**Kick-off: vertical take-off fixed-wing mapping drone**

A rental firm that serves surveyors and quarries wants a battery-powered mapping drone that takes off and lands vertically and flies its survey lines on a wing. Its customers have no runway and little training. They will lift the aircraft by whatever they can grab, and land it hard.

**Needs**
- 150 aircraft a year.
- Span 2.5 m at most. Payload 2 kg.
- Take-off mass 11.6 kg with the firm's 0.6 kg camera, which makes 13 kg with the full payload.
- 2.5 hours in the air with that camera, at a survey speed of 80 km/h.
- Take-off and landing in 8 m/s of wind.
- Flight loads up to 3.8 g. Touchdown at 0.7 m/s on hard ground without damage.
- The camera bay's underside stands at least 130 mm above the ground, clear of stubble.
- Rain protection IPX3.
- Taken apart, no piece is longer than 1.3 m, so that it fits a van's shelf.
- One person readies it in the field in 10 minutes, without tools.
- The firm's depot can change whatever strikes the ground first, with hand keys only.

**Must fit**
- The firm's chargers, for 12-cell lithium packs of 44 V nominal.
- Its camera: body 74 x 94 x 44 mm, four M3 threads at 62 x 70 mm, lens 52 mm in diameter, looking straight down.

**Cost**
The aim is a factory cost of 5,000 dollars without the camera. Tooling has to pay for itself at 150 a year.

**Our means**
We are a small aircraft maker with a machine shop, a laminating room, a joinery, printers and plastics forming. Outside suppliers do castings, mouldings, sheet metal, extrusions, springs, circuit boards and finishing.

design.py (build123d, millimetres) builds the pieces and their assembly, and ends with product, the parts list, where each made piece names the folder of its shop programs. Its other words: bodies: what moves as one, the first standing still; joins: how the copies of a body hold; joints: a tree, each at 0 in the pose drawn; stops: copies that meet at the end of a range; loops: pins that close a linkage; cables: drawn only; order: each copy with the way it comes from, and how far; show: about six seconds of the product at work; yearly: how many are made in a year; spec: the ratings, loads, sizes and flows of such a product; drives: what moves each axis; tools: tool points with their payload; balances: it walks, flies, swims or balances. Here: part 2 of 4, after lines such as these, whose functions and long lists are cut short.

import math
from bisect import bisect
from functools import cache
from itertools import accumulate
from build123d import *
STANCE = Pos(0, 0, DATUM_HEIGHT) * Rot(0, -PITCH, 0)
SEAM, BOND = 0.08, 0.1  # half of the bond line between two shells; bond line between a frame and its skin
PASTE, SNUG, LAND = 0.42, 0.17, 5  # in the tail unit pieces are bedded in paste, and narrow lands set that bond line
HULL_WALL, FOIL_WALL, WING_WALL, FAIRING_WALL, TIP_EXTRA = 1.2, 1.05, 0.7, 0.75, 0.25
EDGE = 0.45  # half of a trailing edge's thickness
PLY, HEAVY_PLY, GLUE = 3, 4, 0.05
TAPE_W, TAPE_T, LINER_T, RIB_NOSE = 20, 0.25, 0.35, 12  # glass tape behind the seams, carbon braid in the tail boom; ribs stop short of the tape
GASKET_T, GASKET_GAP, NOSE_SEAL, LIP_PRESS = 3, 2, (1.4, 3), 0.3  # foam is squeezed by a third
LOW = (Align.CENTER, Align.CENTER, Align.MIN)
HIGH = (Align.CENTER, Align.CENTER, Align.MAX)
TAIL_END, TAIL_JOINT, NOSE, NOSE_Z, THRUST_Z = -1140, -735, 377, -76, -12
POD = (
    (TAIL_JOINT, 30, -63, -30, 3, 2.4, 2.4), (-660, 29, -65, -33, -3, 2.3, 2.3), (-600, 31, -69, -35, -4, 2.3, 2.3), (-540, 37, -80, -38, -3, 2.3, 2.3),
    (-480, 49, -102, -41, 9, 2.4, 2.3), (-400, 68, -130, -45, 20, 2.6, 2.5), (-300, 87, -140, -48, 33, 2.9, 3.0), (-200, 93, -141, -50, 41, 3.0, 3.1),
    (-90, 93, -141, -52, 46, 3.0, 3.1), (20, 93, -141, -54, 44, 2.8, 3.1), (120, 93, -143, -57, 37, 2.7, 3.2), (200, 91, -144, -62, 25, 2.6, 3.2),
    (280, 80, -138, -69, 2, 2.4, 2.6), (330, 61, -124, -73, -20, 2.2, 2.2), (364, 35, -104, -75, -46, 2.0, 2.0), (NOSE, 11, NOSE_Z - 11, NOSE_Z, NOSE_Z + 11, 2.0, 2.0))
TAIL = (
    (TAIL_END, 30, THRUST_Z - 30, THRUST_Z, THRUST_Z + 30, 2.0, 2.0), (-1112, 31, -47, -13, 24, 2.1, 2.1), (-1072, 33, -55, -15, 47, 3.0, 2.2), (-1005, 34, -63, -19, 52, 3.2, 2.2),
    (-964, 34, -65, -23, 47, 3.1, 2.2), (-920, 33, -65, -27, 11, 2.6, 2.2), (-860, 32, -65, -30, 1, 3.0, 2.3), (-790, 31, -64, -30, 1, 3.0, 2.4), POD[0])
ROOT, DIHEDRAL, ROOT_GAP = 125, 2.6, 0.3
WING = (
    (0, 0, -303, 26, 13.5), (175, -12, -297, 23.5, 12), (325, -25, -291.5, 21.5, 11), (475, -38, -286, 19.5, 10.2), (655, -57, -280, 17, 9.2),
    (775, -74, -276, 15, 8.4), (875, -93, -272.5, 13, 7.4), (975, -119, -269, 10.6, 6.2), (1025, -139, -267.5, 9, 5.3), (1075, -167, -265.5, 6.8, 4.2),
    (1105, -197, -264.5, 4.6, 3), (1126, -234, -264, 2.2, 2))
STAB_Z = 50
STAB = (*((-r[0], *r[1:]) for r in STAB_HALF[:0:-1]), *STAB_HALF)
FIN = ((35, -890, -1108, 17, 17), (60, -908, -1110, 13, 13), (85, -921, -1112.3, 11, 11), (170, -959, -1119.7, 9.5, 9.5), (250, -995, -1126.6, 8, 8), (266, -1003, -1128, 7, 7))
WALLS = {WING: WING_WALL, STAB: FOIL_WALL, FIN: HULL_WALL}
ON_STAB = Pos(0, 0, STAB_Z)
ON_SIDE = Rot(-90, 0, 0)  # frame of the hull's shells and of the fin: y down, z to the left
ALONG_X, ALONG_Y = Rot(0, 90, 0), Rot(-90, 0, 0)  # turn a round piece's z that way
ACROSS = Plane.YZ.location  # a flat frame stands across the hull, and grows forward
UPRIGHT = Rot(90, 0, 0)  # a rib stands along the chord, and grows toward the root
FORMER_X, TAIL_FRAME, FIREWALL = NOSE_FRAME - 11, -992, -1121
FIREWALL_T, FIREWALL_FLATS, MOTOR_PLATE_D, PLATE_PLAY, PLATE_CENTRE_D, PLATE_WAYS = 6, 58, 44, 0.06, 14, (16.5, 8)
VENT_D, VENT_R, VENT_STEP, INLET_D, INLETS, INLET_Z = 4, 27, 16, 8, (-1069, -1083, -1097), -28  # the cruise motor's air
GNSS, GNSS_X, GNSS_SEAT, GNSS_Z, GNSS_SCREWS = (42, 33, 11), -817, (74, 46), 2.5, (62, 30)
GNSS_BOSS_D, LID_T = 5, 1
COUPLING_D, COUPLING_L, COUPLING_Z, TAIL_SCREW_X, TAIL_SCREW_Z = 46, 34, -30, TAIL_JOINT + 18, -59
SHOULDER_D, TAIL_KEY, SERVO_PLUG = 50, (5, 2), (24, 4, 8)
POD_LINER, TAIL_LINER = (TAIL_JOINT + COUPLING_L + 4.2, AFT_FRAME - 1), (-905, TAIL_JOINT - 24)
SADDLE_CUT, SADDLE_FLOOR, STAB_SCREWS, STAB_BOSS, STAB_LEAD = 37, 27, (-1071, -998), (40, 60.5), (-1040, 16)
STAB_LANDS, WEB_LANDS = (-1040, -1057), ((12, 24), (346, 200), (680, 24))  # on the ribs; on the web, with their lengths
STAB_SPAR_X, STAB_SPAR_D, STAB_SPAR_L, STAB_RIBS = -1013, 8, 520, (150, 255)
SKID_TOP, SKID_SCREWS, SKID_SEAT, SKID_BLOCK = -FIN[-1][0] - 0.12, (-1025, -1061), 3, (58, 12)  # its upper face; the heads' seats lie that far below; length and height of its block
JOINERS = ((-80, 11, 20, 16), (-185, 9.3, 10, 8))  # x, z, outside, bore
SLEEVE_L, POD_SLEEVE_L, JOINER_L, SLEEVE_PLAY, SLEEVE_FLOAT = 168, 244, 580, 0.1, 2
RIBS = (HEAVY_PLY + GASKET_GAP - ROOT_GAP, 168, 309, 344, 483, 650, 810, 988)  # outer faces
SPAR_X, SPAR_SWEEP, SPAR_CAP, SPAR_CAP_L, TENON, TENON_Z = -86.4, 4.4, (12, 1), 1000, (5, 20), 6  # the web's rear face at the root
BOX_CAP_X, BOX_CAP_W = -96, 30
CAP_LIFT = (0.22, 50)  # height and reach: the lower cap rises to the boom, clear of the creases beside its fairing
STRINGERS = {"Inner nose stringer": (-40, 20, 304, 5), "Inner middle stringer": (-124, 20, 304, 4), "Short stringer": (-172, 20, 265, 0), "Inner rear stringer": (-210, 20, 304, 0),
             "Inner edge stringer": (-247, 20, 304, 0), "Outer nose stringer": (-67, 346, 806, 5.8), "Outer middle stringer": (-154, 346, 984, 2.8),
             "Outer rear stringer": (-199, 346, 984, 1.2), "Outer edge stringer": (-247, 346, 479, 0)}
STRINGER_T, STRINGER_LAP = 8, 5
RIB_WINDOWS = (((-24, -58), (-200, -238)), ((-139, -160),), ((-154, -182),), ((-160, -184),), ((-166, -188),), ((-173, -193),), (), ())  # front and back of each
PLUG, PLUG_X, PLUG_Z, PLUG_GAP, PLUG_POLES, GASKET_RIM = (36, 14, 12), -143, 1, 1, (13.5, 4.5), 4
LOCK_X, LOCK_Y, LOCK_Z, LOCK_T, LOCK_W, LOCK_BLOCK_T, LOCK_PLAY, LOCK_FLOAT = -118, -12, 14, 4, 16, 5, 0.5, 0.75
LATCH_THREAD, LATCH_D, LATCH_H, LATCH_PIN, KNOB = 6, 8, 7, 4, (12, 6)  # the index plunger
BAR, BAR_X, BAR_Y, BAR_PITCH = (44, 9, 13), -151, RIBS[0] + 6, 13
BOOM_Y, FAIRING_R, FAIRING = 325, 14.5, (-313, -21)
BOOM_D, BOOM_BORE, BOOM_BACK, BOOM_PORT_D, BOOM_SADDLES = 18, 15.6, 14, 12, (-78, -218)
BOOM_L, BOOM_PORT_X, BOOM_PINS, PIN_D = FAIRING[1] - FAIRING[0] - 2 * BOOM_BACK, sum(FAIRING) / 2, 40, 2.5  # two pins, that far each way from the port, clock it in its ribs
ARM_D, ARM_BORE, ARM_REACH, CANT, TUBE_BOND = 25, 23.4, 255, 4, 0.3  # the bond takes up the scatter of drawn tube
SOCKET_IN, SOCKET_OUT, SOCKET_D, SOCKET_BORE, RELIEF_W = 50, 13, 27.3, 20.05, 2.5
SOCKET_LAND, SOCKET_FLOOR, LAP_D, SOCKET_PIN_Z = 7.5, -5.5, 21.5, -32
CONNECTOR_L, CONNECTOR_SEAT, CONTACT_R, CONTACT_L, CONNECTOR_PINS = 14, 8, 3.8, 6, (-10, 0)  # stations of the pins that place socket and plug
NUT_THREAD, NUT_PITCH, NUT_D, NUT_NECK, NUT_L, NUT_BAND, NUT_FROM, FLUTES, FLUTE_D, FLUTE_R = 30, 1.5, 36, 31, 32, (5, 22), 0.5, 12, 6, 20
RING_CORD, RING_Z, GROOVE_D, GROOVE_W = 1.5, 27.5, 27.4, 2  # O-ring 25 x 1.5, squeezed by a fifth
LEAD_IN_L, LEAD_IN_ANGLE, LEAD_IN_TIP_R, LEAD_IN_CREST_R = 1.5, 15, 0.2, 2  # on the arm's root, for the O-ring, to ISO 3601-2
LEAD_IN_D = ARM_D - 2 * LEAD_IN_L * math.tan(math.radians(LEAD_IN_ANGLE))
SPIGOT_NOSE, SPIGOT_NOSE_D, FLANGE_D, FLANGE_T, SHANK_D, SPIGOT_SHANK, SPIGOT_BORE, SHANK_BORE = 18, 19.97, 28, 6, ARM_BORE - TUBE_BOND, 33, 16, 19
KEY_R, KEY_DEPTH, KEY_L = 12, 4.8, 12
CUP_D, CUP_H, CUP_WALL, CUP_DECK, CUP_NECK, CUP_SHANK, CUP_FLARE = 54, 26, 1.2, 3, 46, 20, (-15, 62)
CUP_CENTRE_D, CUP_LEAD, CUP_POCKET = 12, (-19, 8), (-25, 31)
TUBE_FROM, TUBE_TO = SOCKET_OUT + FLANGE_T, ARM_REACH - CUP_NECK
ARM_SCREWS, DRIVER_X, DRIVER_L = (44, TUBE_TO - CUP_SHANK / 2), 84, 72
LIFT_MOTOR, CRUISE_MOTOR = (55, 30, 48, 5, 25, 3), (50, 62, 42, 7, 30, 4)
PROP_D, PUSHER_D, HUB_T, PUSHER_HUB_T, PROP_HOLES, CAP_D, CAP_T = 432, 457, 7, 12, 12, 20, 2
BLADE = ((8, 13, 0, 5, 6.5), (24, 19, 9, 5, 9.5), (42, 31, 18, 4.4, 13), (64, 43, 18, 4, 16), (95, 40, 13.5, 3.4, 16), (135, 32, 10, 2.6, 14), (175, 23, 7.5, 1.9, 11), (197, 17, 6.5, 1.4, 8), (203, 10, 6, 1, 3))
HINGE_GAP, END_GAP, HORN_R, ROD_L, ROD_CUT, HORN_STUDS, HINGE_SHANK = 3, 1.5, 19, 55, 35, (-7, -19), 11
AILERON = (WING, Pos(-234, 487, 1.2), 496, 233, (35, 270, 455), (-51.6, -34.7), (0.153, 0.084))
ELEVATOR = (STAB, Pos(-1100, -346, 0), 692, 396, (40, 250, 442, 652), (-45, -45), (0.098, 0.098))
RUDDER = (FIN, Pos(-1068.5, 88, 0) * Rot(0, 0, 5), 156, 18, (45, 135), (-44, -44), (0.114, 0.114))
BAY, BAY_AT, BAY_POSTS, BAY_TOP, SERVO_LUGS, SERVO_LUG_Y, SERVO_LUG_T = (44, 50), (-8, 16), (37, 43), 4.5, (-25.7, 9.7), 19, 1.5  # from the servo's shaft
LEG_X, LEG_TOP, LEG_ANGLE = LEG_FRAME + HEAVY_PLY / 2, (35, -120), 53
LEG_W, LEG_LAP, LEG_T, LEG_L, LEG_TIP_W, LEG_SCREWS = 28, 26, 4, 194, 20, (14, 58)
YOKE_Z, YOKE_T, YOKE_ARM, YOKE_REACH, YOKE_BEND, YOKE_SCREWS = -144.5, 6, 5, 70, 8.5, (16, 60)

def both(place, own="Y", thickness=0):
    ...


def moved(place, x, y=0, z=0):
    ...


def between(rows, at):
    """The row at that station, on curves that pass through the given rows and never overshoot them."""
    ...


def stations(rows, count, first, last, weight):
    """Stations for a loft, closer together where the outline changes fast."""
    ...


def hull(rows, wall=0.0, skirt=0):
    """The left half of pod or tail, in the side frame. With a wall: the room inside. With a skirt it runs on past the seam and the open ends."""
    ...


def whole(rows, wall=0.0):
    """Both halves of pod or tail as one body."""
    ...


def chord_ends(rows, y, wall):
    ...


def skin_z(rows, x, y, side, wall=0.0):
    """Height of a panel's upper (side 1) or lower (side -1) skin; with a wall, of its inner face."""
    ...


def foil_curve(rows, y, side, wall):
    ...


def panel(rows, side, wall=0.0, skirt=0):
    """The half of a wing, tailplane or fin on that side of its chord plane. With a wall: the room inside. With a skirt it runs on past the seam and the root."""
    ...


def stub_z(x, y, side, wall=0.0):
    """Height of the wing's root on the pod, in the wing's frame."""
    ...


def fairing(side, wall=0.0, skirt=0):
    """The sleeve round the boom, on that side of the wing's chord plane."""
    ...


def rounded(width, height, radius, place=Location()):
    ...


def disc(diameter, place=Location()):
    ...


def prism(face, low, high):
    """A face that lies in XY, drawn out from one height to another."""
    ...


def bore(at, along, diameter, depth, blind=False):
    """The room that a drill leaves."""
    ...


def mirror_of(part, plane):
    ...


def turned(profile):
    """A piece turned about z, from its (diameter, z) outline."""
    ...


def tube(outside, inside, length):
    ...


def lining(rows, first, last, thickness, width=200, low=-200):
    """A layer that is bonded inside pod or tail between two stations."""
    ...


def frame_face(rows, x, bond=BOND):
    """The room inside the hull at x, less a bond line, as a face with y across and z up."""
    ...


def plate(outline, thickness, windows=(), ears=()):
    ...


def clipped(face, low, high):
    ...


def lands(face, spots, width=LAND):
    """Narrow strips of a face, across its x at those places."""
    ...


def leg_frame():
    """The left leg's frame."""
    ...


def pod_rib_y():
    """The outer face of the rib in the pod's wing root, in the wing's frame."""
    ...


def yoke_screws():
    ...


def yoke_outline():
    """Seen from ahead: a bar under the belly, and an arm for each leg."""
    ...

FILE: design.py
def yoke_holes():
    """For the pad's screws and the legs', in the yoke's own frame: mouth, way, diameter, depth."""
    own = (Pos(LEG_X, 0, 0) * ACROSS).inverse()
    seats = [*(Pos(x, y, YOKE_Z - YOKE_T) * Rot(180, 0, 0) for x, y in yoke_screws()),
             *(leg * Pos(side * LEG_SCREWS[0] / 2, LEG_SCREWS[1], YOKE_ARM) for leg in both(leg_frame(), "X") for side in (1, -1))]
    return [((own * seat).position, -Plane(own * seat).z_dir, 4.3, YOKE_T + 2) for seat in seats]


def make_leg_yoke():
    with BuildPart() as yoke:
        extrude(yoke_outline(), amount=LEG_W / 2, both=True)
        add([bore(*hole) for hole in yoke_holes()], mode=Mode.SUBTRACT)
    return yoke.part


def make_leg():
    with BuildPart() as leg:
        with BuildSketch():
            Polygon((-LEG_W / 2, 0), (LEG_W / 2, 0), (LEG_W / 2, LEG_LAP), (LEG_TIP_W / 2, LEG_L - 20), (LEG_TIP_W / 2, LEG_L), (-LEG_TIP_W / 2, LEG_L),
                    (-LEG_TIP_W / 2, LEG_L - 20), (-LEG_W / 2, LEG_LAP), align=None)
            with Locations(*[(side * LEG_SCREWS[0] / 2, LEG_SCREWS[1] - YOKE_REACH + LEG_LAP) for side in (1, -1)]):
                Circle(2.15, mode=Mode.SUBTRACT)
        extrude(amount=LEG_T)
    return leg.part


def make_foot():
    """A shoe on the leg's tip; its sole lies on the floor."""
    with BuildPart() as foot:
        with Locations((0, -14, LEG_T / 2)):
            Box(LEG_TIP_W + 4, 34, LEG_T + 4, align=(Align.CENTER, Align.MIN, Align.CENTER))
        fillet(foot.edges().filter_by(Axis.Y), 1.9)
        split(bisect_by=Plane(foot_frame().inverse() * STANCE.inverse()))
        with Locations((0, 0, LEG_T / 2)):
            Box(LEG_TIP_W + 0.2, 20, LEG_T + 0.2, align=(Align.CENTER, Align.MAX, Align.CENTER), mode=Mode.SUBTRACT)
    return foot.part


def make_right_foot():
    return mirror_of(make_foot(), Plane.YZ)


def foot_frame():
    return leg_frame() * Pos(0, YOKE_REACH - LEG_LAP + LEG_L, -LEG_T)


# ---------------------------------------------------------------- tail


def gnss_screws():
    return [(GNSS_X + i * GNSS_SCREWS[0] / 2, j * GNSS_SCREWS[1] / 2) for i in (1, -1) for j in (1, -1)]


def gnss_window():
    return rounded(GNSS[0] + 4, GNSS[1] + 4, 4, Pos(GNSS_X, 0))


def tail_windows(right):
    """Cut from the side: the tailplane's seat, the rudder's place and, on the right, the servo's bay."""
    return [rounded(190, 40, 6, Pos(-1020, -SADDLE_CUT - 20)), surface_notch(RUDDER), *([bay_window(RUDDER)] if right else [])]


def tail_holes():
    seat = [((x, y, 3), (0, 0, -1), GNSS_BOSS_D + 0.5, 9) for x, y in gnss_screws() if y > 0]
    return [*seat, ((FIREWALL + FIREWALL_T / 2, FIREWALL_FLATS / 2 + 3, THRUST_Z), (0, -1, 0), 6.5, 7)]


@cache
def tail_half():
    side = ON_SIDE.inverse()
    with BuildPart() as shell:
        cone, fin = hull(TAIL, HULL_WALL, 4), panel(FIN, 1, HULL_WALL, 3)
        add([hull(TAIL) - cone - fin, panel(FIN, 1) - fin - cone])
        split(bisect_by=Plane.YZ.offset(TAIL_END))
        split(bisect_by=Plane.YZ.offset(TAIL_JOINT - 0.25), keep=Keep.BOTTOM)
        add([*(prism(face, -5, 40) for face in tail_windows(False)), side * prism(gnss_window(), -10, 20), *(side * bore(*hole) for hole in tail_holes())], mode=Mode.SUBTRACT)
    return shell.part


def air_inlets():
    """In the left shell only. The cruise motor's bell draws air through them and the firewall"""
    return [((x, between(TAIL, x)[1] + 1, INLET_Z), (0, -1, 0), INLET_D, 12) for x in INLETS]


def make_tail_left():
    with BuildPart() as shell:
        add(tail_half())
        add([ON_SIDE.inverse() * bore(*hole) for hole in air_inlets()], mode=Mode.SUBTRACT)
    return shell.part


def make_tail_right():
    with BuildPart() as shell:
        add(tail_half())
        mirror(about=Plane.XY, mode=Mode.REPLACE)
        add(prism(bay_window(RUDDER), -20, 0), mode=Mode.SUBTRACT)
    return shell.part


def make_tail_liner():
    """Carries the boom's stiffness on from the joint to the fin"""
    with BuildPart() as liner:
        add(lining(TAIL, *TAIL_LINER, LINER_T))
        add([prism(gnss_window(), -12, 20), *(bore((x, y, -12), (0, 0, 1), GNSS_BOSS_D + 1, 20) for x, y in gnss_screws())], mode=Mode.SUBTRACT)
    return liner.part


def plug_window(place=Location(), play=0.2):
    return rounded(PLUG[0] + play, PLUG[2] + play, 2, place)


def make_tail_socket():
    """Bonded in the pod's end; the tail's keyed spigot slides in, and a thumb screw draws it down against the bore"""
    with BuildPart() as socket:
        with Locations((TAIL_JOINT + 0.1, 0, COUPLING_Z)):
            Box(COUPLING_L + 4, 80, 90, align=(Align.MIN, Align.CENTER, Align.CENTER))
        add(whole(POD, HULL_WALL + BOND), mode=Mode.INTERSECT)
        with BuildSketch(Plane.YZ.offset(TAIL_JOINT)):
            with Locations((0, COUPLING_Z)):
                Circle(COUPLING_D / 2 + 0.15)
                Rectangle(TAIL_KEY[0] + 0.3, COUPLING_D / 2 + TAIL_KEY[1] + 0.2, align=(Align.CENTER, Align.MIN))
        extrude(amount=COUPLING_L + 0.6, mode=Mode.SUBTRACT)
        add(Pos(TAIL_JOINT, 0, 0) * ACROSS * prism(plug_window(Pos(0, COUPLING_Z)), 0, 50), mode=Mode.SUBTRACT)
        with Locations((TAIL_SCREW_X, 0, COUPLING_Z)):
            Cylinder(2.2, 40, align=HIGH, mode=Mode.SUBTRACT)
        with Locations((TAIL_SCREW_X, 0, TAIL_SCREW_Z)):
            Cylinder(4.4, 10, align=HIGH, mode=Mode.SUBTRACT)
    return socket.part


def spigot_insert_hole():
    return (TAIL_SCREW_X, 0, COUPLING_Z - COUPLING_D / 2), (0, 0, 1), 5, 10


def make_tail_spigot():
    with BuildPart() as land:
        with Locations((TAIL_JOINT + 0.1 - GASKET_GAP, 0, COUPLING_Z + 14)):
            Box(22, 80, LAND / 2, align=(Align.MAX, Align.CENTER, Align.CENTER))
        add(whole(TAIL, HULL_WALL + SNUG), mode=Mode.INTERSECT)
    with BuildPart() as spigot:
        with Locations((TAIL_JOINT + 0.1 - GASKET_GAP, 0, COUPLING_Z)):
            Box(22, 80, 90, align=(Align.MAX, Align.CENTER, Align.CENTER))
        add(whole(TAIL, HULL_WALL + PASTE), mode=Mode.INTERSECT)
        add(land.part)
        with Locations(Pos(TAIL_JOINT + 0.1, 0, COUPLING_Z) * ALONG_X):
            Cylinder(SHOULDER_D / 2, GASKET_GAP, align=HIGH)
            Cylinder(COUPLING_D / 2, COUPLING_L - 0.1, align=LOW)
        chamfer(spigot.edges().group_by(Axis.X)[-1], 1)
        with Locations((TAIL_JOINT, 0, COUPLING_Z)):
            Box(COUPLING_L - 3, TAIL_KEY[0], COUPLING_D / 2 + TAIL_KEY[1] - 0.2, align=(Align.MIN, Align.CENTER, Align.MIN))
        with BuildSketch(Plane.YZ.offset(TAIL_JOINT + COUPLING_L - 3)):
            with Locations((0, COUPLING_Z)):
                Circle(COUPLING_D / 2 - 3)
            with Locations((0, COUPLING_Z - 16)):
                Rectangle(30, 10, align=(Align.CENTER, Align.MAX), mode=Mode.SUBTRACT)  # pad for the insert
        extrude(amount=-60, mode=Mode.SUBTRACT)
        add(Pos(TAIL_JOINT - 7, 0, 0) * ACROSS * prism(frame_face(TAIL, TAIL_JOINT - 12, PASTE + 2.4), -30, 0), mode=Mode.SUBTRACT)
        add(Pos(TAIL_JOINT, 0, 0) * ACROSS * prism(plug_window(Pos(0, COUPLING_Z)), 0, 50), mode=Mode.SUBTRACT)
        add(bore(*spigot_insert_hole()), mode=Mode.SUBTRACT)
    return spigot.part


def make_tail_gasket():
    return plate(frame_face(TAIL, TAIL_JOINT - GASKET_GAP, PASTE), GASKET_T, [disc(SHOULDER_D + 0.2, Pos(0, COUPLING_Z))])


def make_tail_frame():
    """Runs from the tailplane's saddle down into the fin"""
    depths = range(58, 205, 18)
    edge = [(min(skin_z(FIN, x, y, 1, HULL_WALL + PASTE) for x in (TAIL_FRAME, TAIL_FRAME + PLY)), -y) for y in depths]
    post = Face(Wire.make_polygon([*((-w, z) for w, z in edge), *edge[::-1]]))
    bearing = [clipped(frame_face(TAIL, TAIL_FRAME, SNUG), z, z + LAND) for z in (-40, 5)]
    return plate(clipped(frame_face(TAIL, TAIL_FRAME, PASTE), -80, SADDLE_FLOOR), PLY, [rounded(44, 58, 19, Pos(0, -16))], [post, *bearing])


def motor_screws(motor):
    return [(motor[4] / 2 * math.cos(a), motor[4] / 2 * math.sin(a)) for a in (math.radians(45 + 90 * k) for k in range(4))]


def firewall_outline():
    """With a flat on each side for a screw's head."""
    return (frame_face(TAIL, FIREWALL, SNUG) & Face.make_rect(FIREWALL_FLATS, 200)).faces()[0]


def radial_holes(across, diameter, depth, centre=0):
    return [((side * across / 2, centre, FIREWALL_T / 2), (-side, 0, 0), diameter, depth) for side in (1, -1)]


def firewall_holes():
    return radial_holes(FIREWALL_FLATS, 3.2, 9, THRUST_Z)


def firewall_vents():
    return [(VENT_R * math.sin(a), THRUST_Z + side * VENT_R * math.cos(a)) for side in (1, -1) for a in (math.radians(k * VENT_STEP) for k in (-1, 0, 1))]


def make_firewall():
    """A ring of phenolic laminate, which keeps the cruise motor's heat from its bond in the tail. The motor's base bears on it,
    and two screws from outside hold the motor's plate in its bore"""
    with BuildPart() as ring:
        add(plate(firewall_outline(), FIREWALL_T, [disc(MOTOR_PLATE_D, Pos(0, THRUST_Z)), *(disc(VENT_D, Pos(*at)) for at in firewall_vents())]))
        add([bore(*hole) for hole in firewall_holes()], mode=Mode.SUBTRACT)
    return ring.part


def motor_plate_holes():
    spots = [*((x, y, 4.3) for x, y in motor_screws(CRUISE_MOTOR)), *((0, side * PLATE_WAYS[0], PLATE_WAYS[1]) for side in (1, -1))]
    return [((x, y, FIREWALL_T), (0, 0, -1), diameter, FIREWALL_T + 3) for x, y, diameter in spots]


def motor_plate_taps():
    return radial_holes(MOTOR_PLATE_D, 3, (MOTOR_PLATE_D - PLATE_CENTRE_D) / 2 + 0.3)


def make_motor_plate():
    """Takes the cruise motor on four M4 screws, 30 circle, and comes out of the tail with it"""
    with BuildPart() as carrier:
        add(tube(MOTOR_PLATE_D - PLATE_PLAY, PLATE_CENTRE_D, FIREWALL_T))
        chamfer(carrier.edges().group_by(Axis.Z)[-1].sort_by(SortBy.RADIUS)[-1], 0.5)
        add([bore(*hole) for hole in (*motor_plate_holes(), *motor_plate_taps())], mode=Mode.SUBTRACT)
    return carrier.part


def make_stab_saddle():
    """Closes the pylon's top, and beds the tailplane."""
    with BuildPart() as cap:
        with Locations((-1015, 0, SADDLE_CUT + 0.1)):
            Box(146, 90, STAB_Z - 0.5 - SADDLE_CUT, align=LOW)
        add(whole(TAIL), mode=Mode.INTERSECT)
    with BuildPart() as saddle:
        with Locations((-1020, 0, SADDLE_FLOOR)):
            Box(126, 90, SADDLE_CUT + 0.5 - SADDLE_FLOOR, align=LOW)
        add(whole(TAIL, HULL_WALL + BOND), mode=Mode.INTERSECT)
        add(cap.part)
        add(ON_STAB * Pos(0, 0, -0.1) * panel(STAB, -1), mode=Mode.SUBTRACT)
        with Locations(*[(x, 0, STAB_BOSS[0]) for x in STAB_SCREWS]):
            Cylinder(5.8, 15, align=LOW, mode=Mode.SUBTRACT)
            Cylinder(2.5, 15, align=HIGH, mode=Mode.SUBTRACT)
        with BuildSketch(Plane.XY.offset(SADDLE_FLOOR)):
            with Locations((STAB_LEAD[0] + 6, 0)):
                RectangleRounded(46, 2 * STAB_LEAD[1] + 7, 6)
            with Locations((STAB_SCREWS[1] + 22, 0)):
                RectangleRounded(22, 34, 6)
        extrude(amount=30, mode=Mode.SUBTRACT)
    return saddle.part


def make_gnss_seat():
    with BuildPart() as seat:
        with BuildSketch(Plane.XY.offset(GNSS_Z)):
            with Locations((GNSS_X, 0)):
                RectangleRounded(*GNSS_SEAT, 6)
        extrude(amount=-5.7)
        chamfer(seat.edges().group_by(Axis.Z)[-1], 1.2)
        add(Pos(0, 0, 0.05) * whole(TAIL), mode=Mode.SUBTRACT)
        add(prism(rounded(GNSS[0] + 3.5, GNSS[1] + 3.5, 3.8, Pos(GNSS_X, 0)), GNSS_Z - GNSS[2] - 1.5, GNSS_Z))
        add(prism(rounded(GNSS[0] + 0.3, GNSS[1] + 0.3, 2, Pos(GNSS_X, 0)), GNSS_Z - GNSS[2], GNSS_Z), mode=Mode.SUBTRACT)
        add(prism(rounded(28, 20, 5, Pos(GNSS_X, 0)), -20, GNSS_Z), mode=Mode.SUBTRACT)
        with Locations(*[(x, y, GNSS_Z) for x, y in gnss_screws()]):
            Cylinder(GNSS_BOSS_D / 2, 10, align=HIGH)
            Cylinder(0.9, 10, align=HIGH, mode=Mode.SUBTRACT)
    return seat.part


def make_gnss_bezel():
    holes = [disc(2.4, Pos(x - GNSS_X, y)) for x, y in gnss_screws()]
    return plate(rounded(GNSS_SEAT[0] - 2.4, GNSS_SEAT[1] - 2.4, 4.8), LID_T, [rounded(GNSS[0] - 2, GNSS[1] - 2, 2), *holes])


def make_tail_skid():
    """The fin's sole: the aircraft's rear foot. Two sunk screws hold it, so that it can be changed when worn."""
    y = FIN[-1][0]
    upper = foil_curve(FIN, y, 1, 0)
    points = [upper @ (k / 14) ** 1.5 for k in range(15)]
    with BuildPart() as skid:
        with BuildSketch(Plane.XY.offset(SKID_TOP)):
            with BuildLine():
                left = Spline([(p.X, p.Z + 0.6 * (k > 0)) for k, p in enumerate(points)])
                right = Spline([(p.X, -p.Z - 0.6 * (k > 0)) for k, p in enumerate(points)])
                Line(left @ 0, right @ 0)
                Line(left @ 1, right @ 1)
            make_face()
        extrude(amount=14, dir=(0, 0, -1))
        split(bisect_by=Plane(STANCE.inverse()))
        add([bore((x, 0, SKID_TOP - drop), (0, 0, -1), d, 20) for x in SKID_SCREWS for drop, d in ((-1, 3.4), (SKID_SEAT, 6.4))], mode=Mode.SUBTRACT)
    return skid.part


def make_skid_block():
    """Bonded in the fin's end, in the side frame; the skid bears on it, and two M3 inserts take the skid's screws"""
    length, height = SKID_BLOCK
    with BuildPart() as hard:
        with Locations((sum(SKID_SCREWS) / 2, -SKID_TOP, 0)):
            Box(length, height, 20, align=(Align.CENTER, Align.MAX, Align.MIN))
        add(panel(FIN, 1, HULL_WALL + BOND, 3), mode=Mode.INTERSECT)
        mirror(about=Plane.XY)
        add([bore((x, -SKID_TOP, 0), (0, -1, 0), 4, 7) for x in SKID_SCREWS], mode=Mode.SUBTRACT)
    return hard.part


# ---------------------------------------------------------------- wings and tailplane


def surface_notch(control):
    _, hinge, length, *_ = control
    return rounded(80, length + 2 * END_GAP, 1.6, hinge * Pos(HINGE_GAP / 2 - 40, length / 2, -hinge.position.Z))


def servo_frame(control):
    """On the servo's shaft, in the panel's frame."""
    return control[1] * Pos(ROD_L, control[3], 0)


def bay_window(control):
    place = servo_frame(control) * Pos(*BAY_AT, -control[1].position.Z)
    return rounded(*BAY, 3, place)


def wing_windows(side):
    ends = [rounded(16, 2 * FAIRING_R + 8, 2, Pos(x, BOOM_Y)) for x in (FAIRING[0] - 8, FAIRING[1] + 8)]
    own = rounded(BAR[0] + 0.8, BAR[1] + 0.8, BAR[1] / 2 + 0.35, Pos(BAR_X, BAR_Y)) if side > 0 else bay_window(AILERON)
    return [own, surface_notch(AILERON), *ends]


@cache
def make_wing_skin(side):
    with BuildPart() as skin:
        add([panel(WING, side), fairing(side)])
        add(panel(WING, side, WING_WALL, 3).fuse(fairing(side, FAIRING_WALL, 2)), mode=Mode.SUBTRACT)
        add([prism(face, -30, 30) for face in wing_windows(side)[:2]], mode=Mode.SUBTRACT)
    return skin.part


def make_right_wing_skin(side):
    return mirror_of(make_wing_skin(side), Plane.XZ)


def stab_windows(side):
    bosses = [disc(11.4, Pos(x, 0)) for x in STAB_SCREWS]
    return [*bosses, *([] if side > 0 else [bay_window(ELEVATOR), disc(8, Pos(*STAB_LEAD))]), surface_notch(ELEVATOR)]


def make_stab_skin(side):
    with BuildPart() as skin:
        add(panel(STAB, side))
        add(panel(STAB, side, FOIL_WALL, 3), mode=Mode.SUBTRACT)
        add([prism(face, -30, 30) for face in stab_windows(side)], mode=Mode.SUBTRACT)
    return skin.part


def band(height, front, back, count=12, power=1.6):
    """The face between two curves height(x, 1) and height(x, -1), from front to back."""
    xs = [front + (back - front) * (k / count) ** power for k in range(count + 1)]
    upper, lower = (Edge.make_spline([Vector(x, height(x, side)) for x in xs]) for side in (1, -1))
    return Face(Wire([upper, Edge.make_line(upper @ 1, lower @ 1), lower, Edge.make_line(lower @ 0, upper @ 0)]))


def rib_window(height, front, back, rim=4):
    """A lightening hole and cable way that keeps a rim to the rib's edge."""
    corners = [(x, height(x, side) - side * rim) for x, side in ((back, -1), (front, -1), (front, 1), (back, 1))]
    with BuildSketch() as window:
        Polygon(*corners, align=None)
        fillet(window.vertices(), min(3, 0.4 * (corners[3][1] - corners[0][1]), 0.4 * (corners[2][1] - corners[1][1])))
    return window.faces()[0]


def sleeve_section(k, grown, floats=False, place=Location()):
    """A joiner's outline, that much larger across. In a wing the rear one floats fore and aft, so that only the main one places it."""
    across = JOINERS[k][2] + grown
    with BuildSketch() as section:
        with Locations(place):
            if floats and k:
                SlotOverall(across + SLEEVE_FLOAT, across)
            else:
                Circle(across / 2)
    return section.faces()[0]


def joiner_holes(y):
    """The sleeves lie level, so they sink in the wing's frame as it rises."""
    return [sleeve_section(k, 2.2, y >= 0, Pos(x, (z - y * math.sin(math.radians(DIHEDRAL))) / math.cos(math.radians(DIHEDRAL)))) for k, (x, z, *_) in enumerate(JOINERS)]


def root_ways():
    return [plug_window(Pos(PLUG_X, PLUG_Z)), Pos(LOCK_X, LOCK_Z + LOCK_T / 2 - 0.3) * Face.make_rect(LOCK_W + 2 * LOCK_FLOAT + 0.5, LOCK_T + 1.8)]


def spar_x(y):
    """The spar's rear face."""
    return SPAR_X - y * math.tan(math.radians(SPAR_SWEEP))


def cap_z(y, side, layers=0):
    """The outer face of the spar's upper (side 1) or lower (side -1) cap; with layers, the face under that many caps."""
    lift = CAP_LIFT[0] * math.exp(-((y - BOOM_Y) / CAP_LIFT[1]) ** 2) * (side < 0)
    return side * (min(side * skin_z(WING, spar_x(y) + x, y, side, WING_WALL + SNUG) for x in (0, SPAR_CAP[0])) - lift - layers * (SPAR_CAP[1] + GLUE))


def stringer_x(name, y):
    """A stringer's middle."""
    x, first, _, sweep = STRINGERS[name]
    return x + STRINGER_T / 2 - (y - first) * math.tan(math.radians(sweep))


def stringer_ribs(name):
    """The ribs that a stringer crosses."""
    return [k for k, y in enumerate(RIBS) if STRINGERS[name][1] < y < STRINGERS[name][2]]


def slot(x, width, z, side):
    """A notch in a rib or web, open above (side 1) or below (side -1), with its floor at z."""
    return Pos(x, z + side * 20) * Face.make_rect(width, 40)


def boom_pin_places():
    return [BOOM_PORT_X + end * BOOM_PINS for end in (1, -1)]


def make_wing_rib(k):
    """The sleeve rib takes the spar's tenon, and the ribs beyond it are half lapped with the web. The caps and stringers pass in notches"""
    y, thick = RIBS[k], HEAVY_PLY if k == 0 else PLY
    height = lambda x, side: skin_z(WING, x, y, side, WING_WALL + SNUG)
    (lead, trail), middle = chord_ends(WING, y, 0), y - thick / 2
    back = AILERON[1].position.X + HINGE_GAP / 2 + PLY if 4 < k < 7 else trail + 24
    web = spar_x(middle) + PLY / 2
    cuts = [rib_window(height, *ends) for ends in RIB_WINDOWS[k]]
    cuts += [slot(x, STRINGER_T + 0.5, height(x, 1) - STRINGER_LAP, 1) for name in STRINGERS if k in stringer_ribs(name) for x in [stringer_x(name, middle)]]
    if k == 0:
        cuts += [*joiner_holes(middle), *root_ways()]
    else:
        cuts += [slot(spar_x(middle) + SPAR_CAP[0] / 2, SPAR_CAP[0] + 0.4, cap_z(y, side, 1), side) for side in (1, -1)]
        cuts += [*joiner_holes(middle), Pos(web, TENON_Z) * Face.make_rect(PLY + 0.4, TENON[1] + 0.1)] if k == 1 else [slot(web, PLY + 0.4, (cap_z(y, 1) + cap_z(y, -1)) / 2, 1)]
    if k in (2, 3):
        cuts += [disc(PIN_D + GLUE, Pos(x, 0)) for x in boom_pin_places()]
    return plate(band(height, lead - (RIB_NOSE if k else 4), back), thick, cuts)


def make_root_gasket():
    """A rim stuck on the root rib; the pod's root face presses it"""
    lead, trail = chord_ends(WING, RIBS[0], 0)
    outline = lambda inset, front, back: band(lambda x, side: skin_z(WING, x, RIBS[0], side, FOIL_WALL + 0.2 + inset), lead - front, trail + back)
    return plate(outline(0, 4, 24), GASKET_T, [outline(GASKET_RIM, 4 + 2 * GASKET_RIM, 60), *joiner_holes(0)])


def make_pod_rib():
    y = pod_rib_y()
    height = lambda x, side: stub_z(x, 0, side, HULL_WALL + 1.2)
    return plate(band(height, -7, -268), HEAVY_PLY, [*joiner_holes(y - HEAVY_PLY / 2), *root_ways(), rib_window(height, -24, -60), rib_window(height, -200, -238)])


def web_frame(x, y, sweep):
    """A flat web stands on this: its x runs along the span, and it grows forward."""
    return Pos(x, y, 0) * Rot(0, 0, sweep) * ACROSS


def web_height(rows, place, thickness, bond=BOND):
    ends = lambda s: [moved(place, s, 0, t) for t in (0, thickness)]
    return lambda s, side: side * min(side * skin_z(rows, p.X, p.Y, side, WALLS[rows] + bond) for p in ends(s))


def spar_frame():
    return web_frame(SPAR_X, 0, SPAR_SWEEP)


def along_spar(y, thickness=PLY):
    """From a station of the wing to the length along the spar."""
    return (y - thickness / 2 * math.sin(math.radians(SPAR_SWEEP))) / math.cos(math.radians(SPAR_SWEEP))


def spar_height(layers):
    return lambda s, side: cap_z(s * math.cos(math.radians(SPAR_SWEEP)), side, layers)


def make_spar():
    """The web between the caps. Its tenon is bonded in the sleeve rib; it straddles the boom, to which it is bonded"""
    height, root = spar_height(1), along_spar(RIBS[1], 0)
    laps = [slot(s, PLY + 0.4, (height(s, 1) + height(s, -1)) / 2 + 0.1, -1) for s in (along_spar(y - PLY / 2) for y in RIBS[2:])]
    boom = [disc(BOOM_D + 0.4, Pos(along_spar(BOOM_Y), 0)), slot(along_spar(BOOM_Y), BOOM_D + 0.4, 0, -1)]
    tenon = Pos(root, TENON_Z) * Face.make_rect(2 * TENON[0], TENON[1])
    return plate(band(height, root, RIBS[0] + SPAR_CAP_L, 32, 1), PLY, [*laps, *boom], [tenon])

def cap_edges(height, side):
    """The two faces of a cap whose outer one is height(s, side)."""
    return lambda s, edge: height(s, side) - SPAR_CAP[1] * side * (edge != side)


def make_spar_cap(side):
    """A carbon strip, bedded on the web and unbroken from the root rib to just past the last one. The lower one passes under the boom.
    At the limit load of 3.8 g it bears 130 MPa there, and 200 where it leaves the sleeve's box"""
    return plate(band(cap_edges(spar_height(0), side), RIBS[0] + 0.1, RIBS[0] + 0.1 + SPAR_CAP_L, 40, 1), SPAR_CAP[0])


def make_box_cap(side):
    """Bridges the two webs of the sleeve's box, and hands the root's moment to the spar's cap over its whole length"""
    return plate(band(cap_edges(lambda y, side: cap_z(y, side, 1), side), RIBS[0] + GLUE, RIBS[1] - PLY - GLUE, 4, 1), BOX_CAP_W)


def make_box_web():
    """One is potted to each flank of the main sleeve, from rib to rib"""
    return plate(band(lambda y, side: cap_z(y, side, 2), RIBS[0] + GLUE, RIBS[1] - PLY - GLUE, 4, 1), PLY)


def stringer_frame(name):
    x, first, _, sweep = STRINGERS[name]
    return web_frame(x, first, sweep)


def make_stringer(name):
    _, first, last, sweep = STRINGERS[name]
    along = lambda y: (y - first - STRINGER_T / 2 * math.sin(math.radians(sweep))) / math.cos(math.radians(sweep))
    floor = lambda y: skin_z(WING, stringer_x(name, y), y, 1, WING_WALL + SNUG) - STRINGER_LAP + 0.1
    notches = [slot(along(RIBS[k] - PLY / 2), PLY + 0.2 + STRINGER_T * math.tan(math.radians(sweep)), floor(RIBS[k]), -1) for k in stringer_ribs(name)]
    bay = moved(servo_frame(AILERON), *BAY_AT, BAY_TOP + 1)
    if first < bay.Y < last and abs(stringer_x(name, bay.Y) - bay.X) < BAY[0] / 2 + STRINGER_T:
        notches.append(slot(along(bay.Y), BAY[1] + 12, bay.Z, -1))
    return plate(band(web_height(WING, stringer_frame(name), STRINGER_T, SNUG), 0, along(last), 8, 1), STRINGER_T, notches)


def make_edge_tape(rows, first, last):
    """Laps a leading edge's seam from inside. It is cured in one skin, and the other closes over it"""
    sections = []
    for y in stations(rows, 4 + round((last - first) / 60), first, last, 4):
        sides = []
        for wall in (WALLS[rows] + BOND, WALLS[rows] + BOND + TAPE_T):
            curves = [foil_curve(rows, y, side, wall) for side in (1, -1)]
            upper, lower = ([curve @ (TAPE_W / 2 * k / 4 / curve.length) for k in range(1, 5)] for curve in curves)
            sides.append(Edge.make_spline([*upper[::-1], (curves[0] @ 0 + curves[1] @ 0) / 2, *lower], parameters=list(range(9))))
        sections.append(Wire([sides[0], Edge.make_line(sides[0] @ 1, sides[1] @ 1), sides[1], Edge.make_line(sides[1] @ 0, sides[0] @ 0)]))
    return Solid.make_loft(sections)


def make_right_edge_tape(first, last):
    return mirror_of(make_edge_tape(WING, first, last), Plane.XZ)


def hinge_web_frame(control):
    hinge = control[1]
    return hinge * Pos(HINGE_GAP / 2, 0, -hinge.position.Z) * ACROSS


def make_hinge_web(control):
    """Closes the panel ahead of a control surface, and carries its hinges"""
    rows, hinge, length, _, hinges, *_ = control
    outline = lambda bond: band(web_height(rows, hinge_web_frame(control), PLY, bond), -END_GAP, length + END_GAP, 12, 1)
    holes = [disc(2.5, Pos(s, hinge.position.Z)) for s in hinges]
    if rows is STAB:
        return plate(outline(PASTE), PLY, holes, [strip for s, width in WEB_LANDS for strip in lands(outline(SNUG), [s], width)])
    return plate(outline(SNUG), PLY, holes)


def make_stab_rib(k):
    y = STAB_RIBS[k]
    outline = lambda bond: band(lambda x, side: skin_z(STAB, x, y, side, FOIL_WALL + bond), chord_ends(STAB, y, 0)[0] - RIB_NOSE, ELEVATOR[1].position.X + HINGE_GAP / 2 + PLY)
    holes = [disc(STAB_SPAR_D + 0.1, Pos(STAB_SPAR_X, 0)), *(disc(6 - k, Pos(x, 0)) for x in (-1035, -1050, -1065))]
    return plate(outline(PASTE), PLY, holes, lands(outline(SNUG), STAB_LANDS))


def make_stab_block():
    """The hard point that the tailplane's thumb screws clamp"""
    outline = lambda bond: band(lambda x, side: skin_z(STAB, x, 9, side, FOIL_WALL + bond), STAB_SCREWS[1] + 9, STAB_SCREWS[0] - 9, 6, 1)
    with BuildPart() as hard:
        extrude(UPRIGHT * outline(PASTE), amount=9, both=True)
        extrude(UPRIGHT * lands(outline(SNUG), [STAB_SPAR_X - LAND * 5])[0], amount=9, both=True)
        with Locations(*[(x, 0, STAB_BOSS[0] - STAB_Z) for x in STAB_SCREWS]):
            Cylinder(5.5, STAB_BOSS[1] - STAB_BOSS[0], align=LOW)
            Cylinder(2.2, STAB_BOSS[1] - STAB_BOSS[0], align=LOW, mode=Mode.SUBTRACT)
        with Locations(Pos(STAB_SPAR_X, 0, 0) * ALONG_Y):
            Cylinder(STAB_SPAR_D / 2 + 0.08, 30, mode=Mode.SUBTRACT)
        with BuildSketch(Plane.XZ):
            with Locations((STAB_LEAD[0] - 2, 0)):
                SlotOverall(34, 9)
        extrude(amount=10, both=True, mode=Mode.SUBTRACT)
    return hard.part


def make_boom_saddle():
    """Carries the boom between its two ribs"""
    half = (RIBS[3] - PLY - RIBS[2]) / 2
    return plate(disc(2 * FAIRING_R - 4), HEAVY_PLY, [disc(BOOM_D + 0.1)], [Pos(0, 3) * Face.make_rect(2 * half, 14)])


def bar_screws():
    return [BAR_X + k * BAR_PITCH for k in (-1, 0, 1)]


def lock_plate_holes():
    """x, y and diameter: for the plunger's pin, and for the three screws."""
    return [(LOCK_X, LOCK_Y, LATCH_PIN + 0.3), *((x, BAR_Y, 3 + 2 * LOCK_FLOAT) for x in bar_screws())]


def make_lock_plate():
    """The wing's tongue, into which the plunger in the pod drops. It floats on its three screws until the lock bar clamps it"""
    front, back, inner, outer = LOCK_X + LOCK_W / 2, BAR_X - BAR[0] / 2, RIBS[0] + LOCK_FLOAT, BAR_Y + 6
    with BuildPart() as lock:
        with BuildSketch() as outline:
            Polygon((front, outer), (back, outer), (back, inner), (front - LOCK_W, inner), (front - LOCK_W, LOCK_Y - 8), (front, LOCK_Y - 8), align=None)
            chamfer(outline.vertices().group_by(Axis.Y)[0], 2.5)
            for x, y, diameter in lock_plate_holes():
                with Locations((x, y)):
                    Circle(diameter / 2, mode=Mode.SUBTRACT)
        extrude(amount=LOCK_T)
    return lock.part


def make_lock_anchor():
    """Bonded to the root rib under the tongue, and tapped M3 for the lock bar's screws"""
    return plate(Pos(BAR_X, BAR_Y) * Face.make_rect(BAR[0], 2 * (BAR_Y - RIBS[0])), LOCK_T, [disc(3, Pos(x, BAR_Y)) for x in bar_screws()])


def make_lock_block():
    """The plunger's nut, M6. It is bonded to the pod's rib while the plunger, screwed in through the skin, keeps it in line"""
    inner = pod_rib_y() - HEAVY_PLY
    return plate(Pos(0, inner - LOCK_Y - 7) * Face.make_rect(20, 14), LOCK_BLOCK_T, [disc(LATCH_THREAD)])


def make_lock_bar():
    """Clamps the wing's tongue. With the wing home and the plunger dropped in, its screws are tightened from outside, which sets the lock without play."""
    with BuildPart() as bar:
        with BuildSketch():
            SlotOverall(*BAR[:2])
        extrude(amount=BAR[2])
        chamfer(bar.edges().group_by(Axis.Z)[-1], 0.5)
        with Locations(*[(x - BAR_X, 0, BAR[2]) for x in bar_screws()]):
            Hole(1.7)
    return bar.part


# ---------------------------------------------------------------- control surfaces and their servos


def surface_skew(control):
    """Angle between a surface's trailing edge and its hinge line."""
    return math.degrees(math.atan2(control[5][1] - control[5][0], control[2]))


def surface_frame(control):
    """A surface's own frame, in its hinge frame: y runs along the trailing edge."""
    return Pos(control[5][0], 0, -control[1].position.Z) * Rot(0, 0, -surface_skew(control))


def surface_section(control):
    width, (above, below) = -control[5][0] - HINGE_GAP / 2 + 2 * bool(surface_skew(control)), control[6]
    return [(0, -EDGE), (width, -EDGE - below * width), (width, EDGE + above * width), (0, EDGE)]


def surface_holes(control):
    """For hinges and horn, in the hinge frame: mouth, way, diameter, depth."""
    return [*(((-HINGE_GAP / 2, s, 0), (-1, 0, 0), 2.5, HINGE_SHANK - 1) for s in control[4]), *(((x, control[3], -7), (0, 0, 1), 3.1, 7.7) for x in HORN_STUDS)]


@cache
def make_surface(name):
    control = CONTROLS[name]
    own = surface_frame(control).inverse()
    with BuildPart() as surface:
        with BuildSketch(Plane.XZ.offset(5)):
            Polygon(*surface_section(control), align=None)
        extrude(amount=-control[2] - 10)
        with Locations(own * Pos(-HINGE_GAP / 2, 0, 0)):
            Box(80, control[2], 40, align=(Align.MAX, Align.MIN, Align.CENTER), mode=Mode.INTERSECT)
        add([own * bore(*hole, blind=True) for hole in surface_holes(control)], mode=Mode.SUBTRACT)
    return surface.part


def make_right_aileron():
    return mirror_of(make_surface("aileron"), Plane.XZ)


CONTROLS = {"aileron": AILERON, "elevator": ELEVATOR, "rudder": RUDDER}


def bay_posts():
    return [(i * BAY_POSTS[0] / 2, j * BAY_POSTS[1] / 2) for i in (1, -1) for j in (1, -1)]


def cover_frame(control):
    """The servo cover's inner face, in the servo's frame: it follows the skin, and the cover grows outward from it."""
    rows, place = control[0], servo_frame(control)
    spots = [moved(place, BAY_AT[0] + x, BAY_AT[1] + y) for x, y in bay_posts()]
    a, b, c, d = (skin_z(rows, p.X, p.Y, -1, max(WALLS[rows], FOIL_WALL)) - p.Z for p in spots)
    along, across = Vector(2 * BAY_POSTS[0], 0, a + b - c - d), Vector(0, 2 * BAY_POSTS[1], a - b + c - d)
    return Plane((*BAY_AT, (a + b + c + d) / 4 + 0.15), along, across.cross(along)).location


@cache
def make_servo_frame(name):
    """Bonded to the skin round the servo's bay"""
    control = CONTROLS[name]
    rows, cover = control[0], cover_frame(control)
    room = lambda bond, skirt=8: servo_frame(control).inverse() * panel(rows, -1, WALLS[rows] + bond, skirt)
    with BuildSketch(Plane.XY.offset(BAY_TOP)) as rim:
        with Locations(BAY_AT):
            RectangleRounded(BAY[0] + 8, BAY[1] + 8, 5)
            Rectangle(BAY[0] - 1, BAY[1] - 1, mode=Mode.SUBTRACT)
            with Locations(*bay_posts()):
                Rectangle(6.4, 6.4)
    land, bond = (9, 0.14) if rows is FIN else (-6, SNUG)
    feet = [] if rows is WING else [prism(strip, -20, 0) & room(bond, 3) for strip in lands(rim.face(), [land])]
    with BuildPart() as frame:
        extrude(rim.sketch, amount=-20)
        add(room(SNUG if rows is WING else PASTE), mode=Mode.INTERSECT)
        for foot in feet:
            add(foot)
        with Locations(*[(x + math.copysign(1, x), SERVO_LUG_Y, SERVO_LUG_T / 2) for x in SERVO_LUGS]):
            Box(6.8, 12, BAY_TOP - SERVO_LUG_T / 2, align=LOW)
        with Locations(*[(x, SERVO_LUG_Y, 0) for x in SERVO_LUGS]):
            Cylinder(1.55, 12, mode=Mode.SUBTRACT)  # for M2 inserts, bonded
        with Locations(cover):
            Box(BAY[0] + 0.2, BAY[1] + 0.2, 5, align=LOW, mode=Mode.SUBTRACT)
            with Locations(*bay_posts()):
                Cylinder(0.9, 30, mode=Mode.SUBTRACT)
        with Locations(Pos(-16, BAY_AT[1] + (1 if rows is FIN else 0) - BAY[1] / 2, 0) * ALONG_Y):
            Cylinder(2.2, 14, mode=Mode.SUBTRACT)  # way for the lead
    return frame.part


def make_right_servo_frame():
    return mirror_of(make_servo_frame("aileron"), Plane.XZ)


def make_servo_cover():
    slot = rounded(17, 4.4, 2, Pos(-BAY_AT[0], BAY_AT[1]))
    return plate(rounded(BAY[0] - 0.6, BAY[1] - 0.6, 2.8), 1, [slot, *(disc(2.4, Pos(*at)) for at in bay_posts())])


# ---------------------------------------------------------------- booms and arms


def boom_pin_holes():
    """For the two pins through its ribs, and for a pin through each socket, which sets the rotor's cant"""
    level, canted = Vector(0, 1, 0), Vector(0, 1, 0).rotate(Axis.Z, -CANT - DIHEDRAL)
    spots = [*((BOOM_L / 2 + end * BOOM_PINS, level) for end in (1, -1)), *((z, canted) for z in (-SOCKET_PIN_Z - BOOM_BACK, BOOM_L + SOCKET_PIN_Z + BOOM_BACK))]
    return [(Vector(0, 0, z) - way * BOOM_D / 2, way, PIN_D + GLUE, BOOM_D + 1) for z, way in spots]


def make_boom():
    """The same in both wings, turned end for end."""
    with BuildPart() as boom:
        add(tube(BOOM_D, BOOM_BORE, BOOM_L))
        add([bore(*hole) for hole in (boom_port(), *boom_pin_holes())], mode=Mode.SUBTRACT)
    return boom.part


def boom_port():
    """Where the leads enter"""
    return (0, -BOOM_D / 2, BOOM_L / 2), (0, 1, 0), BOOM_PORT_D, 8


def make_boom_grommet():
    """A sleeve in the boom's port, with a flange outside and a bead inside"""
    return turned([(8, 2), (15, 2), (15, 0), (BOOM_PORT_D, 0), (BOOM_PORT_D, -4.4), (BOOM_PORT_D + 0.8, -4.4), (BOOM_PORT_D - 1, -5.6), (8, -5.6)])


def key_hole():
    """For the dowel that clocks an arm before its contacts meet, in a coupling's own frame."""
    return (KEY_R, 0, SOCKET_OUT), (0, 0, -1), 2.1, KEY_L - KEY_DEPTH + 1


def key_seat():
    return (KEY_R, 0, SOCKET_OUT), (0, 0, 1), 2.05, KEY_DEPTH


def socket_holes():
    """For the pin through socket and boom, and for the one that places the connector"""
    return [((0, -LAP_D / 2, SOCKET_PIN_Z), (0, 1, 0), PIN_D + GLUE, LAP_D + 1), ((0, -LAP_D / 2, CONNECTOR_PINS[0]), (0, 1, 0), 2 + GLUE, 5)]


def make_arm_socket():
    """Bonded and pinned on two diameters' length of the boom, which stops on its shoulder, and bonded in the fairing; M30 x 1.5 for the ring nut."""
    lap = BOOM_D + TUBE_BOND
    with BuildPart() as socket:
        add(turned([(lap, 0.4 - SOCKET_IN), (lap + 0.8, -SOCKET_IN), (LAP_D, -SOCKET_IN), (LAP_D, -SOCKET_LAND), (SOCKET_D, -SOCKET_LAND), (SOCKET_D, RELIEF_W),
                    (NUT_THREAD, RELIEF_W), (NUT_THREAD, SOCKET_OUT - 1), (NUT_THREAD - 2, SOCKET_OUT), (SOCKET_BORE + 1, SOCKET_OUT), (SOCKET_BORE, SOCKET_OUT - 0.5),
                    (SOCKET_BORE, SOCKET_FLOOR), (SPIGOT_BORE, SOCKET_FLOOR), (SPIGOT_BORE, -BOOM_BACK), (lap, -BOOM_BACK)]))
        add([bore(*key_hole(), blind=True), *(bore(*hole) for hole in socket_holes())], mode=Mode.SUBTRACT)
    return socket.part


def spigot_screws():
    """One each side, as the couplings of the counterclockwise rotors are turned by half a turn."""
    return [((-side * SHANK_D / 2, 0, ARM_SCREWS[0]), (side, 0, 0), 3, 6) for side in (1, -1)]


def spigot_pin_hole():
    return (0, -SPIGOT_NOSE_D / 2, CONNECTOR_PINS[1]), (0, 1, 0), 2 + GLUE, 4


def make_arm_spigot():
    nose, end = SOCKET_OUT - SPIGOT_NOSE, TUBE_FROM + SPIGOT_SHANK
    with BuildPart() as spigot:
        add(turned([(SPIGOT_BORE, nose), (SPIGOT_NOSE_D - 1.4, nose), (SPIGOT_NOSE_D, nose + 0.7), (SPIGOT_NOSE_D, SOCKET_OUT), (FLANGE_D, SOCKET_OUT), (FLANGE_D, TUBE_FROM),
                    (SHANK_D, TUBE_FROM), (SHANK_D, end - 0.7), (SHANK_D - 1.4, end), (SHANK_BORE, end), (SHANK_BORE, TUBE_FROM), (SPIGOT_BORE, TUBE_FROM)]))
        add([bore(*key_seat(), blind=True), *(bore(*hole) for hole in (*spigot_screws(), spigot_pin_hole()))], mode=Mode.SUBTRACT)
    return spigot.part


def make_ring_nut():
    """Draws the spigot's flange against the socket; M30 x 1.5. Its O-ring grips the arm, so that it doesn't shake loose."""
    with BuildPart() as nut:
        add(turned([(NUT_THREAD, NUT_FROM), (NUT_D - 3, NUT_FROM), (NUT_D, NUT_BAND[0]), (NUT_D, NUT_BAND[1]), (NUT_NECK, NUT_BAND[1] + 3), (NUT_NECK, NUT_L - 1.5), (NUT_NECK - 3, NUT_L),
                    (ARM_D + 0.3, NUT_L), (ARM_D + 0.3, TUBE_FROM), (NUT_THREAD + 0.4, TUBE_FROM), (NUT_THREAD + 0.4, TUBE_FROM - 3.15), (NUT_THREAD, TUBE_FROM - 3.15)]))
        with Locations((0, 0, RING_Z)):
            Cylinder(GROOVE_D / 2, GROOVE_W, mode=Mode.SUBTRACT)
        with PolarLocations(FLUTE_R, FLUTES):
            Cylinder(FLUTE_D / 2, NUT_L, align=LOW, mode=Mode.SUBTRACT)
    return nut.part


def arm_holes():
    return [((-ARM_D / 2, 0, x - TUBE_FROM), (1, 0, 0), 3.2, 3) for x in ARM_SCREWS]


def make_arm_tube():
    """The ring nut is pushed on over the lead-in at the root, and then hides it."""
    length = TUBE_TO - TUBE_FROM
    tip, crest = (LEAD_IN_D / 2, 0), (ARM_D / 2, LEAD_IN_L)
    with BuildPart() as arm:
        with BuildSketch(Plane.XZ) as wall:
            Polygon((ARM_BORE / 2, 0), tip, crest, (ARM_D / 2, length), (ARM_BORE / 2, length), align=None)
            fillet(wall.vertices().sort_by_distance(tip)[0], LEAD_IN_TIP_R)
            fillet(wall.vertices().sort_by_distance(crest)[0], LEAD_IN_CREST_R)
        revolve(axis=Axis.Z)
        add([bore(*hole) for hole in arm_holes()], mode=Mode.SUBTRACT)
    return arm.part


def cup_plan():
    """The cup's outline as milled, before its neck is turned."""
    with BuildSketch() as plan:
        Circle(CUP_D / 2)
        Polygon((-CUP_NECK - CUP_SHANK - 0.5, -13), (-CUP_NECK, -13), (-12, -23), (-12, 23), (-CUP_NECK, 13), (-CUP_NECK - CUP_SHANK - 0.5, 13), align=None)
        fillet([v for v in plan.vertices() if -CUP_NECK - 1 < v.X < 0], 12)
    return plan.faces()[0]


def cup_screw():
    return (ARM_SCREWS[1] - ARM_REACH, 0, SHANK_D / 2), (0, 0, -1), 3, 5


def make_motor_cup():
    """Carries a lift motor on four M3 screws, 25 circle; its shank is bonded and screwed in the arm."""
    end = -CUP_NECK - CUP_SHANK
    with BuildPart() as cup:
        extrude(cup_plan(), amount=CUP_H / 2, both=True)
        neck = [(0, end), (SHANK_D - 1.4, end), (SHANK_D, end + 0.7), (SHANK_D, -CUP_NECK), (ARM_D, -CUP_NECK), (CUP_FLARE[1], CUP_FLARE[0]), (CUP_FLARE[1], CUP_D), (0, CUP_D)]
        add(ALONG_X * turned(neck), mode=Mode.INTERSECT)
        with Locations((0, 0, CUP_H / 2 - CUP_DECK)):
            Cylinder(CUP_D / 2 - CUP_WALL, CUP_H, align=HIGH, mode=Mode.SUBTRACT)
            with Locations((CUP_POCKET[0], 0)):
                Cylinder(CUP_POCKET[1] / 2, CUP_H, align=HIGH, mode=Mode.SUBTRACT)
            Cylinder(CUP_CENTRE_D / 2, CUP_DECK, align=LOW, mode=Mode.SUBTRACT)
            with Locations(*motor_screws(LIFT_MOTOR)):
                Cylinder(1.7, CUP_DECK, align=LOW, mode=Mode.SUBTRACT)
            with PolarLocations(-CUP_LEAD[0], 4):
                Cylinder(CUP_LEAD[1] / 2, CUP_DECK, align=LOW, mode=Mode.SUBTRACT)  # for the leads and for air
        add([bore((end, 0, 0), (1, 0, 0), SHANK_BORE, CUP_POCKET[0] - end), bore(*cup_screw())], mode=Mode.SUBTRACT)
    return cup.part


def make_propeller_cap():
    return plate(disc(CAP_D), CAP_T, [disc(4.1), *(disc(3.2, Pos(side * PROP_HOLES / 2, 0)) for side in (1, -1))])


# ---------------------------------------------------------------- bought units


def make_motor_base(motor):
    diameter, height, stator, base, _, screw = motor
    with BuildPart() as foot:
        Cylinder(diameter / 2 - 0.5, base, align=LOW)
        chamfer(foot.edges().group_by(Axis.Z)[0], 1.2)
        Cylinder(9.5, height - 6, align=LOW)  # bearing tube
        Cylinder(8, height, align=LOW, mode=Mode.SUBTRACT)
        with Locations(*motor_screws(motor)):
            Cylinder(screw / 2, base, align=LOW, mode=Mode.SUBTRACT)
        with PolarLocations(stator * 0.4, 4):
            Cylinder(4, base, align=LOW, mode=Mode.SUBTRACT)
    return foot.part


def make_motor_stator(motor):
    """Twelve wound teeth."""
    _, height, stator, base, *_ = motor
    with BuildPart() as stack:
        with BuildSketch(Plane.XY.offset(base + 2.5)):
            Circle(stator / 2)
            Circle(9.5, mode=Mode.SUBTRACT)
            with PolarLocations(stator / 2, 12):
                Rectangle(stator - 26, 1.6, mode=Mode.SUBTRACT)
        extrude(amount=height - base - 9)
    return stack.part


def make_motor_ring(motor):
    """Steel ring with fourteen magnets."""
    diameter, height, stator, base, *_ = motor
    with BuildPart() as ring:
        with BuildSketch(Plane.XY.offset(base + 0.6)):
            Circle(diameter / 2)
            Circle(stator / 2 + 0.4, mode=Mode.SUBTRACT)
            with PolarLocations(stator / 2 + 1, 14):
                Rectangle(2.4, 2, mode=Mode.SUBTRACT)
        extrude(amount=height - base - 6.6)
    return ring.part


def make_motor_bell(motor):
    """The ring's cap, with the shaft and the propeller's seat."""
    diameter, height, *_ = motor
    stud = [(4, height), (4, height + HUB_T + CAP_T), (0, height + HUB_T + CAP_T)] if motor is LIFT_MOTOR else [(8, height), (8, height + 25), (0, height + 25)]
    with BuildPart() as bell:
        add(turned([(0, 0.5), (7.95, 0.5), (7.95, height - 5.5), (20, height - 5.5), (22, height - 3.5), (diameter - 5, height - 4.5), (diameter - 5, height - 6), (diameter, height - 6),
                    (diameter, height - 3), (diameter - 3, height - 1.5), (22, height - 0.6), (20, height), *stud]))
        if motor is LIFT_MOTOR:
            with Locations((PROP_HOLES / 2, 0, height), (-PROP_HOLES / 2, 0, height)):
                Cylinder(1.5, 5, align=HIGH, mode=Mode.SUBTRACT)
        else:
            with Locations((0, 0, height)), PolarLocations(16.5, 6):
                Cylinder(3.5, 12, mode=Mode.SUBTRACT)
    return bell.part


@cache
def make_propeller(diameter, hub, shaft):
    """Two blades; it turns counterclockwise seen from above."""
    grow, sections = diameter / 2 / BLADE[-1][0], []
    for r, chord, twist, thick, lead in (between(BLADE, s) for s in stations(BLADE, 18, BLADE[0][0], BLADE[-1][0], 2)):
        place = Pos(r * grow, 0, hub / 2) * Rot(twist, 0, 0) * Pos(0, (lead - chord / 2) * grow, 0) * ACROSS
        sections.append(place * Wire.make_ellipse(chord * grow / 2, thick * grow / 2))
    blade = Solid.make_loft(sections)
    with BuildPart() as propeller:
        Cylinder(7 + shaft, hub, align=LOW)
        add([blade, Rot(0, 0, 180) * blade])
        Cylinder(shaft / 2 + 0.03, hub, align=LOW, mode=Mode.SUBTRACT)
        if diameter == PROP_D:
            with Locations((PROP_HOLES / 2, 0), (-PROP_HOLES / 2, 0)):
                Cylinder(1.6, hub, align=LOW, mode=Mode.SUBTRACT)
    return propeller.part


def make_clockwise_propeller():
    return mirror_of(make_propeller(PROP_D, HUB_T, 4), Plane.XZ)


def make_lift_driver():
    """A speed controller in a sleeve with two flat sides, bonded in the arm, into which it sheds its heat. Arm and controller are changed together."""
    with BuildPart() as driver:
        with BuildSketch():
            Circle(SHANK_D / 2)
            Rectangle(15, ARM_D, mode=Mode.INTERSECT)
        extrude(amount=DRIVER_L)
    return driver.part


def make_sleeve(k, length, floats=False):
    """Carbon tube, wound on a mandrel 0.1 over the ground joiner that slides in it."""
    with BuildPart() as sleeve:
        extrude(sleeve_section(k, 2, floats), amount=length)
        extrude(sleeve_section(k, SLEEVE_PLAY, floats), amount=length, mode=Mode.SUBTRACT)
        chamfer([edge for end in sleeve.faces().filter_by(Plane.XY) for edge in end.inner_wires()[0].edges()], 0.4)
    return sleeve.part


def make_joiner(k):
    with BuildPart() as joiner:
        add(tube(*JOINERS[k][2:], JOINER_L))
        chamfer(joiner.edges().filter_by(GeomType.CIRCLE).group_by(SortBy.RADIUS)[-1], 0.6)
    return joiner.part


def make_joiner_stop(k):
    """Plugs the end of a wing's sleeve"""
    return plate(sleeve_section(k, 0, True), PLY)


def make_pushrod():
    return turned([(0, 0), (1.5, 0), (2, -0.25), (2, 0.25 - ROD_CUT), (1.5, -ROD_CUT), (0, -ROD_CUT)])
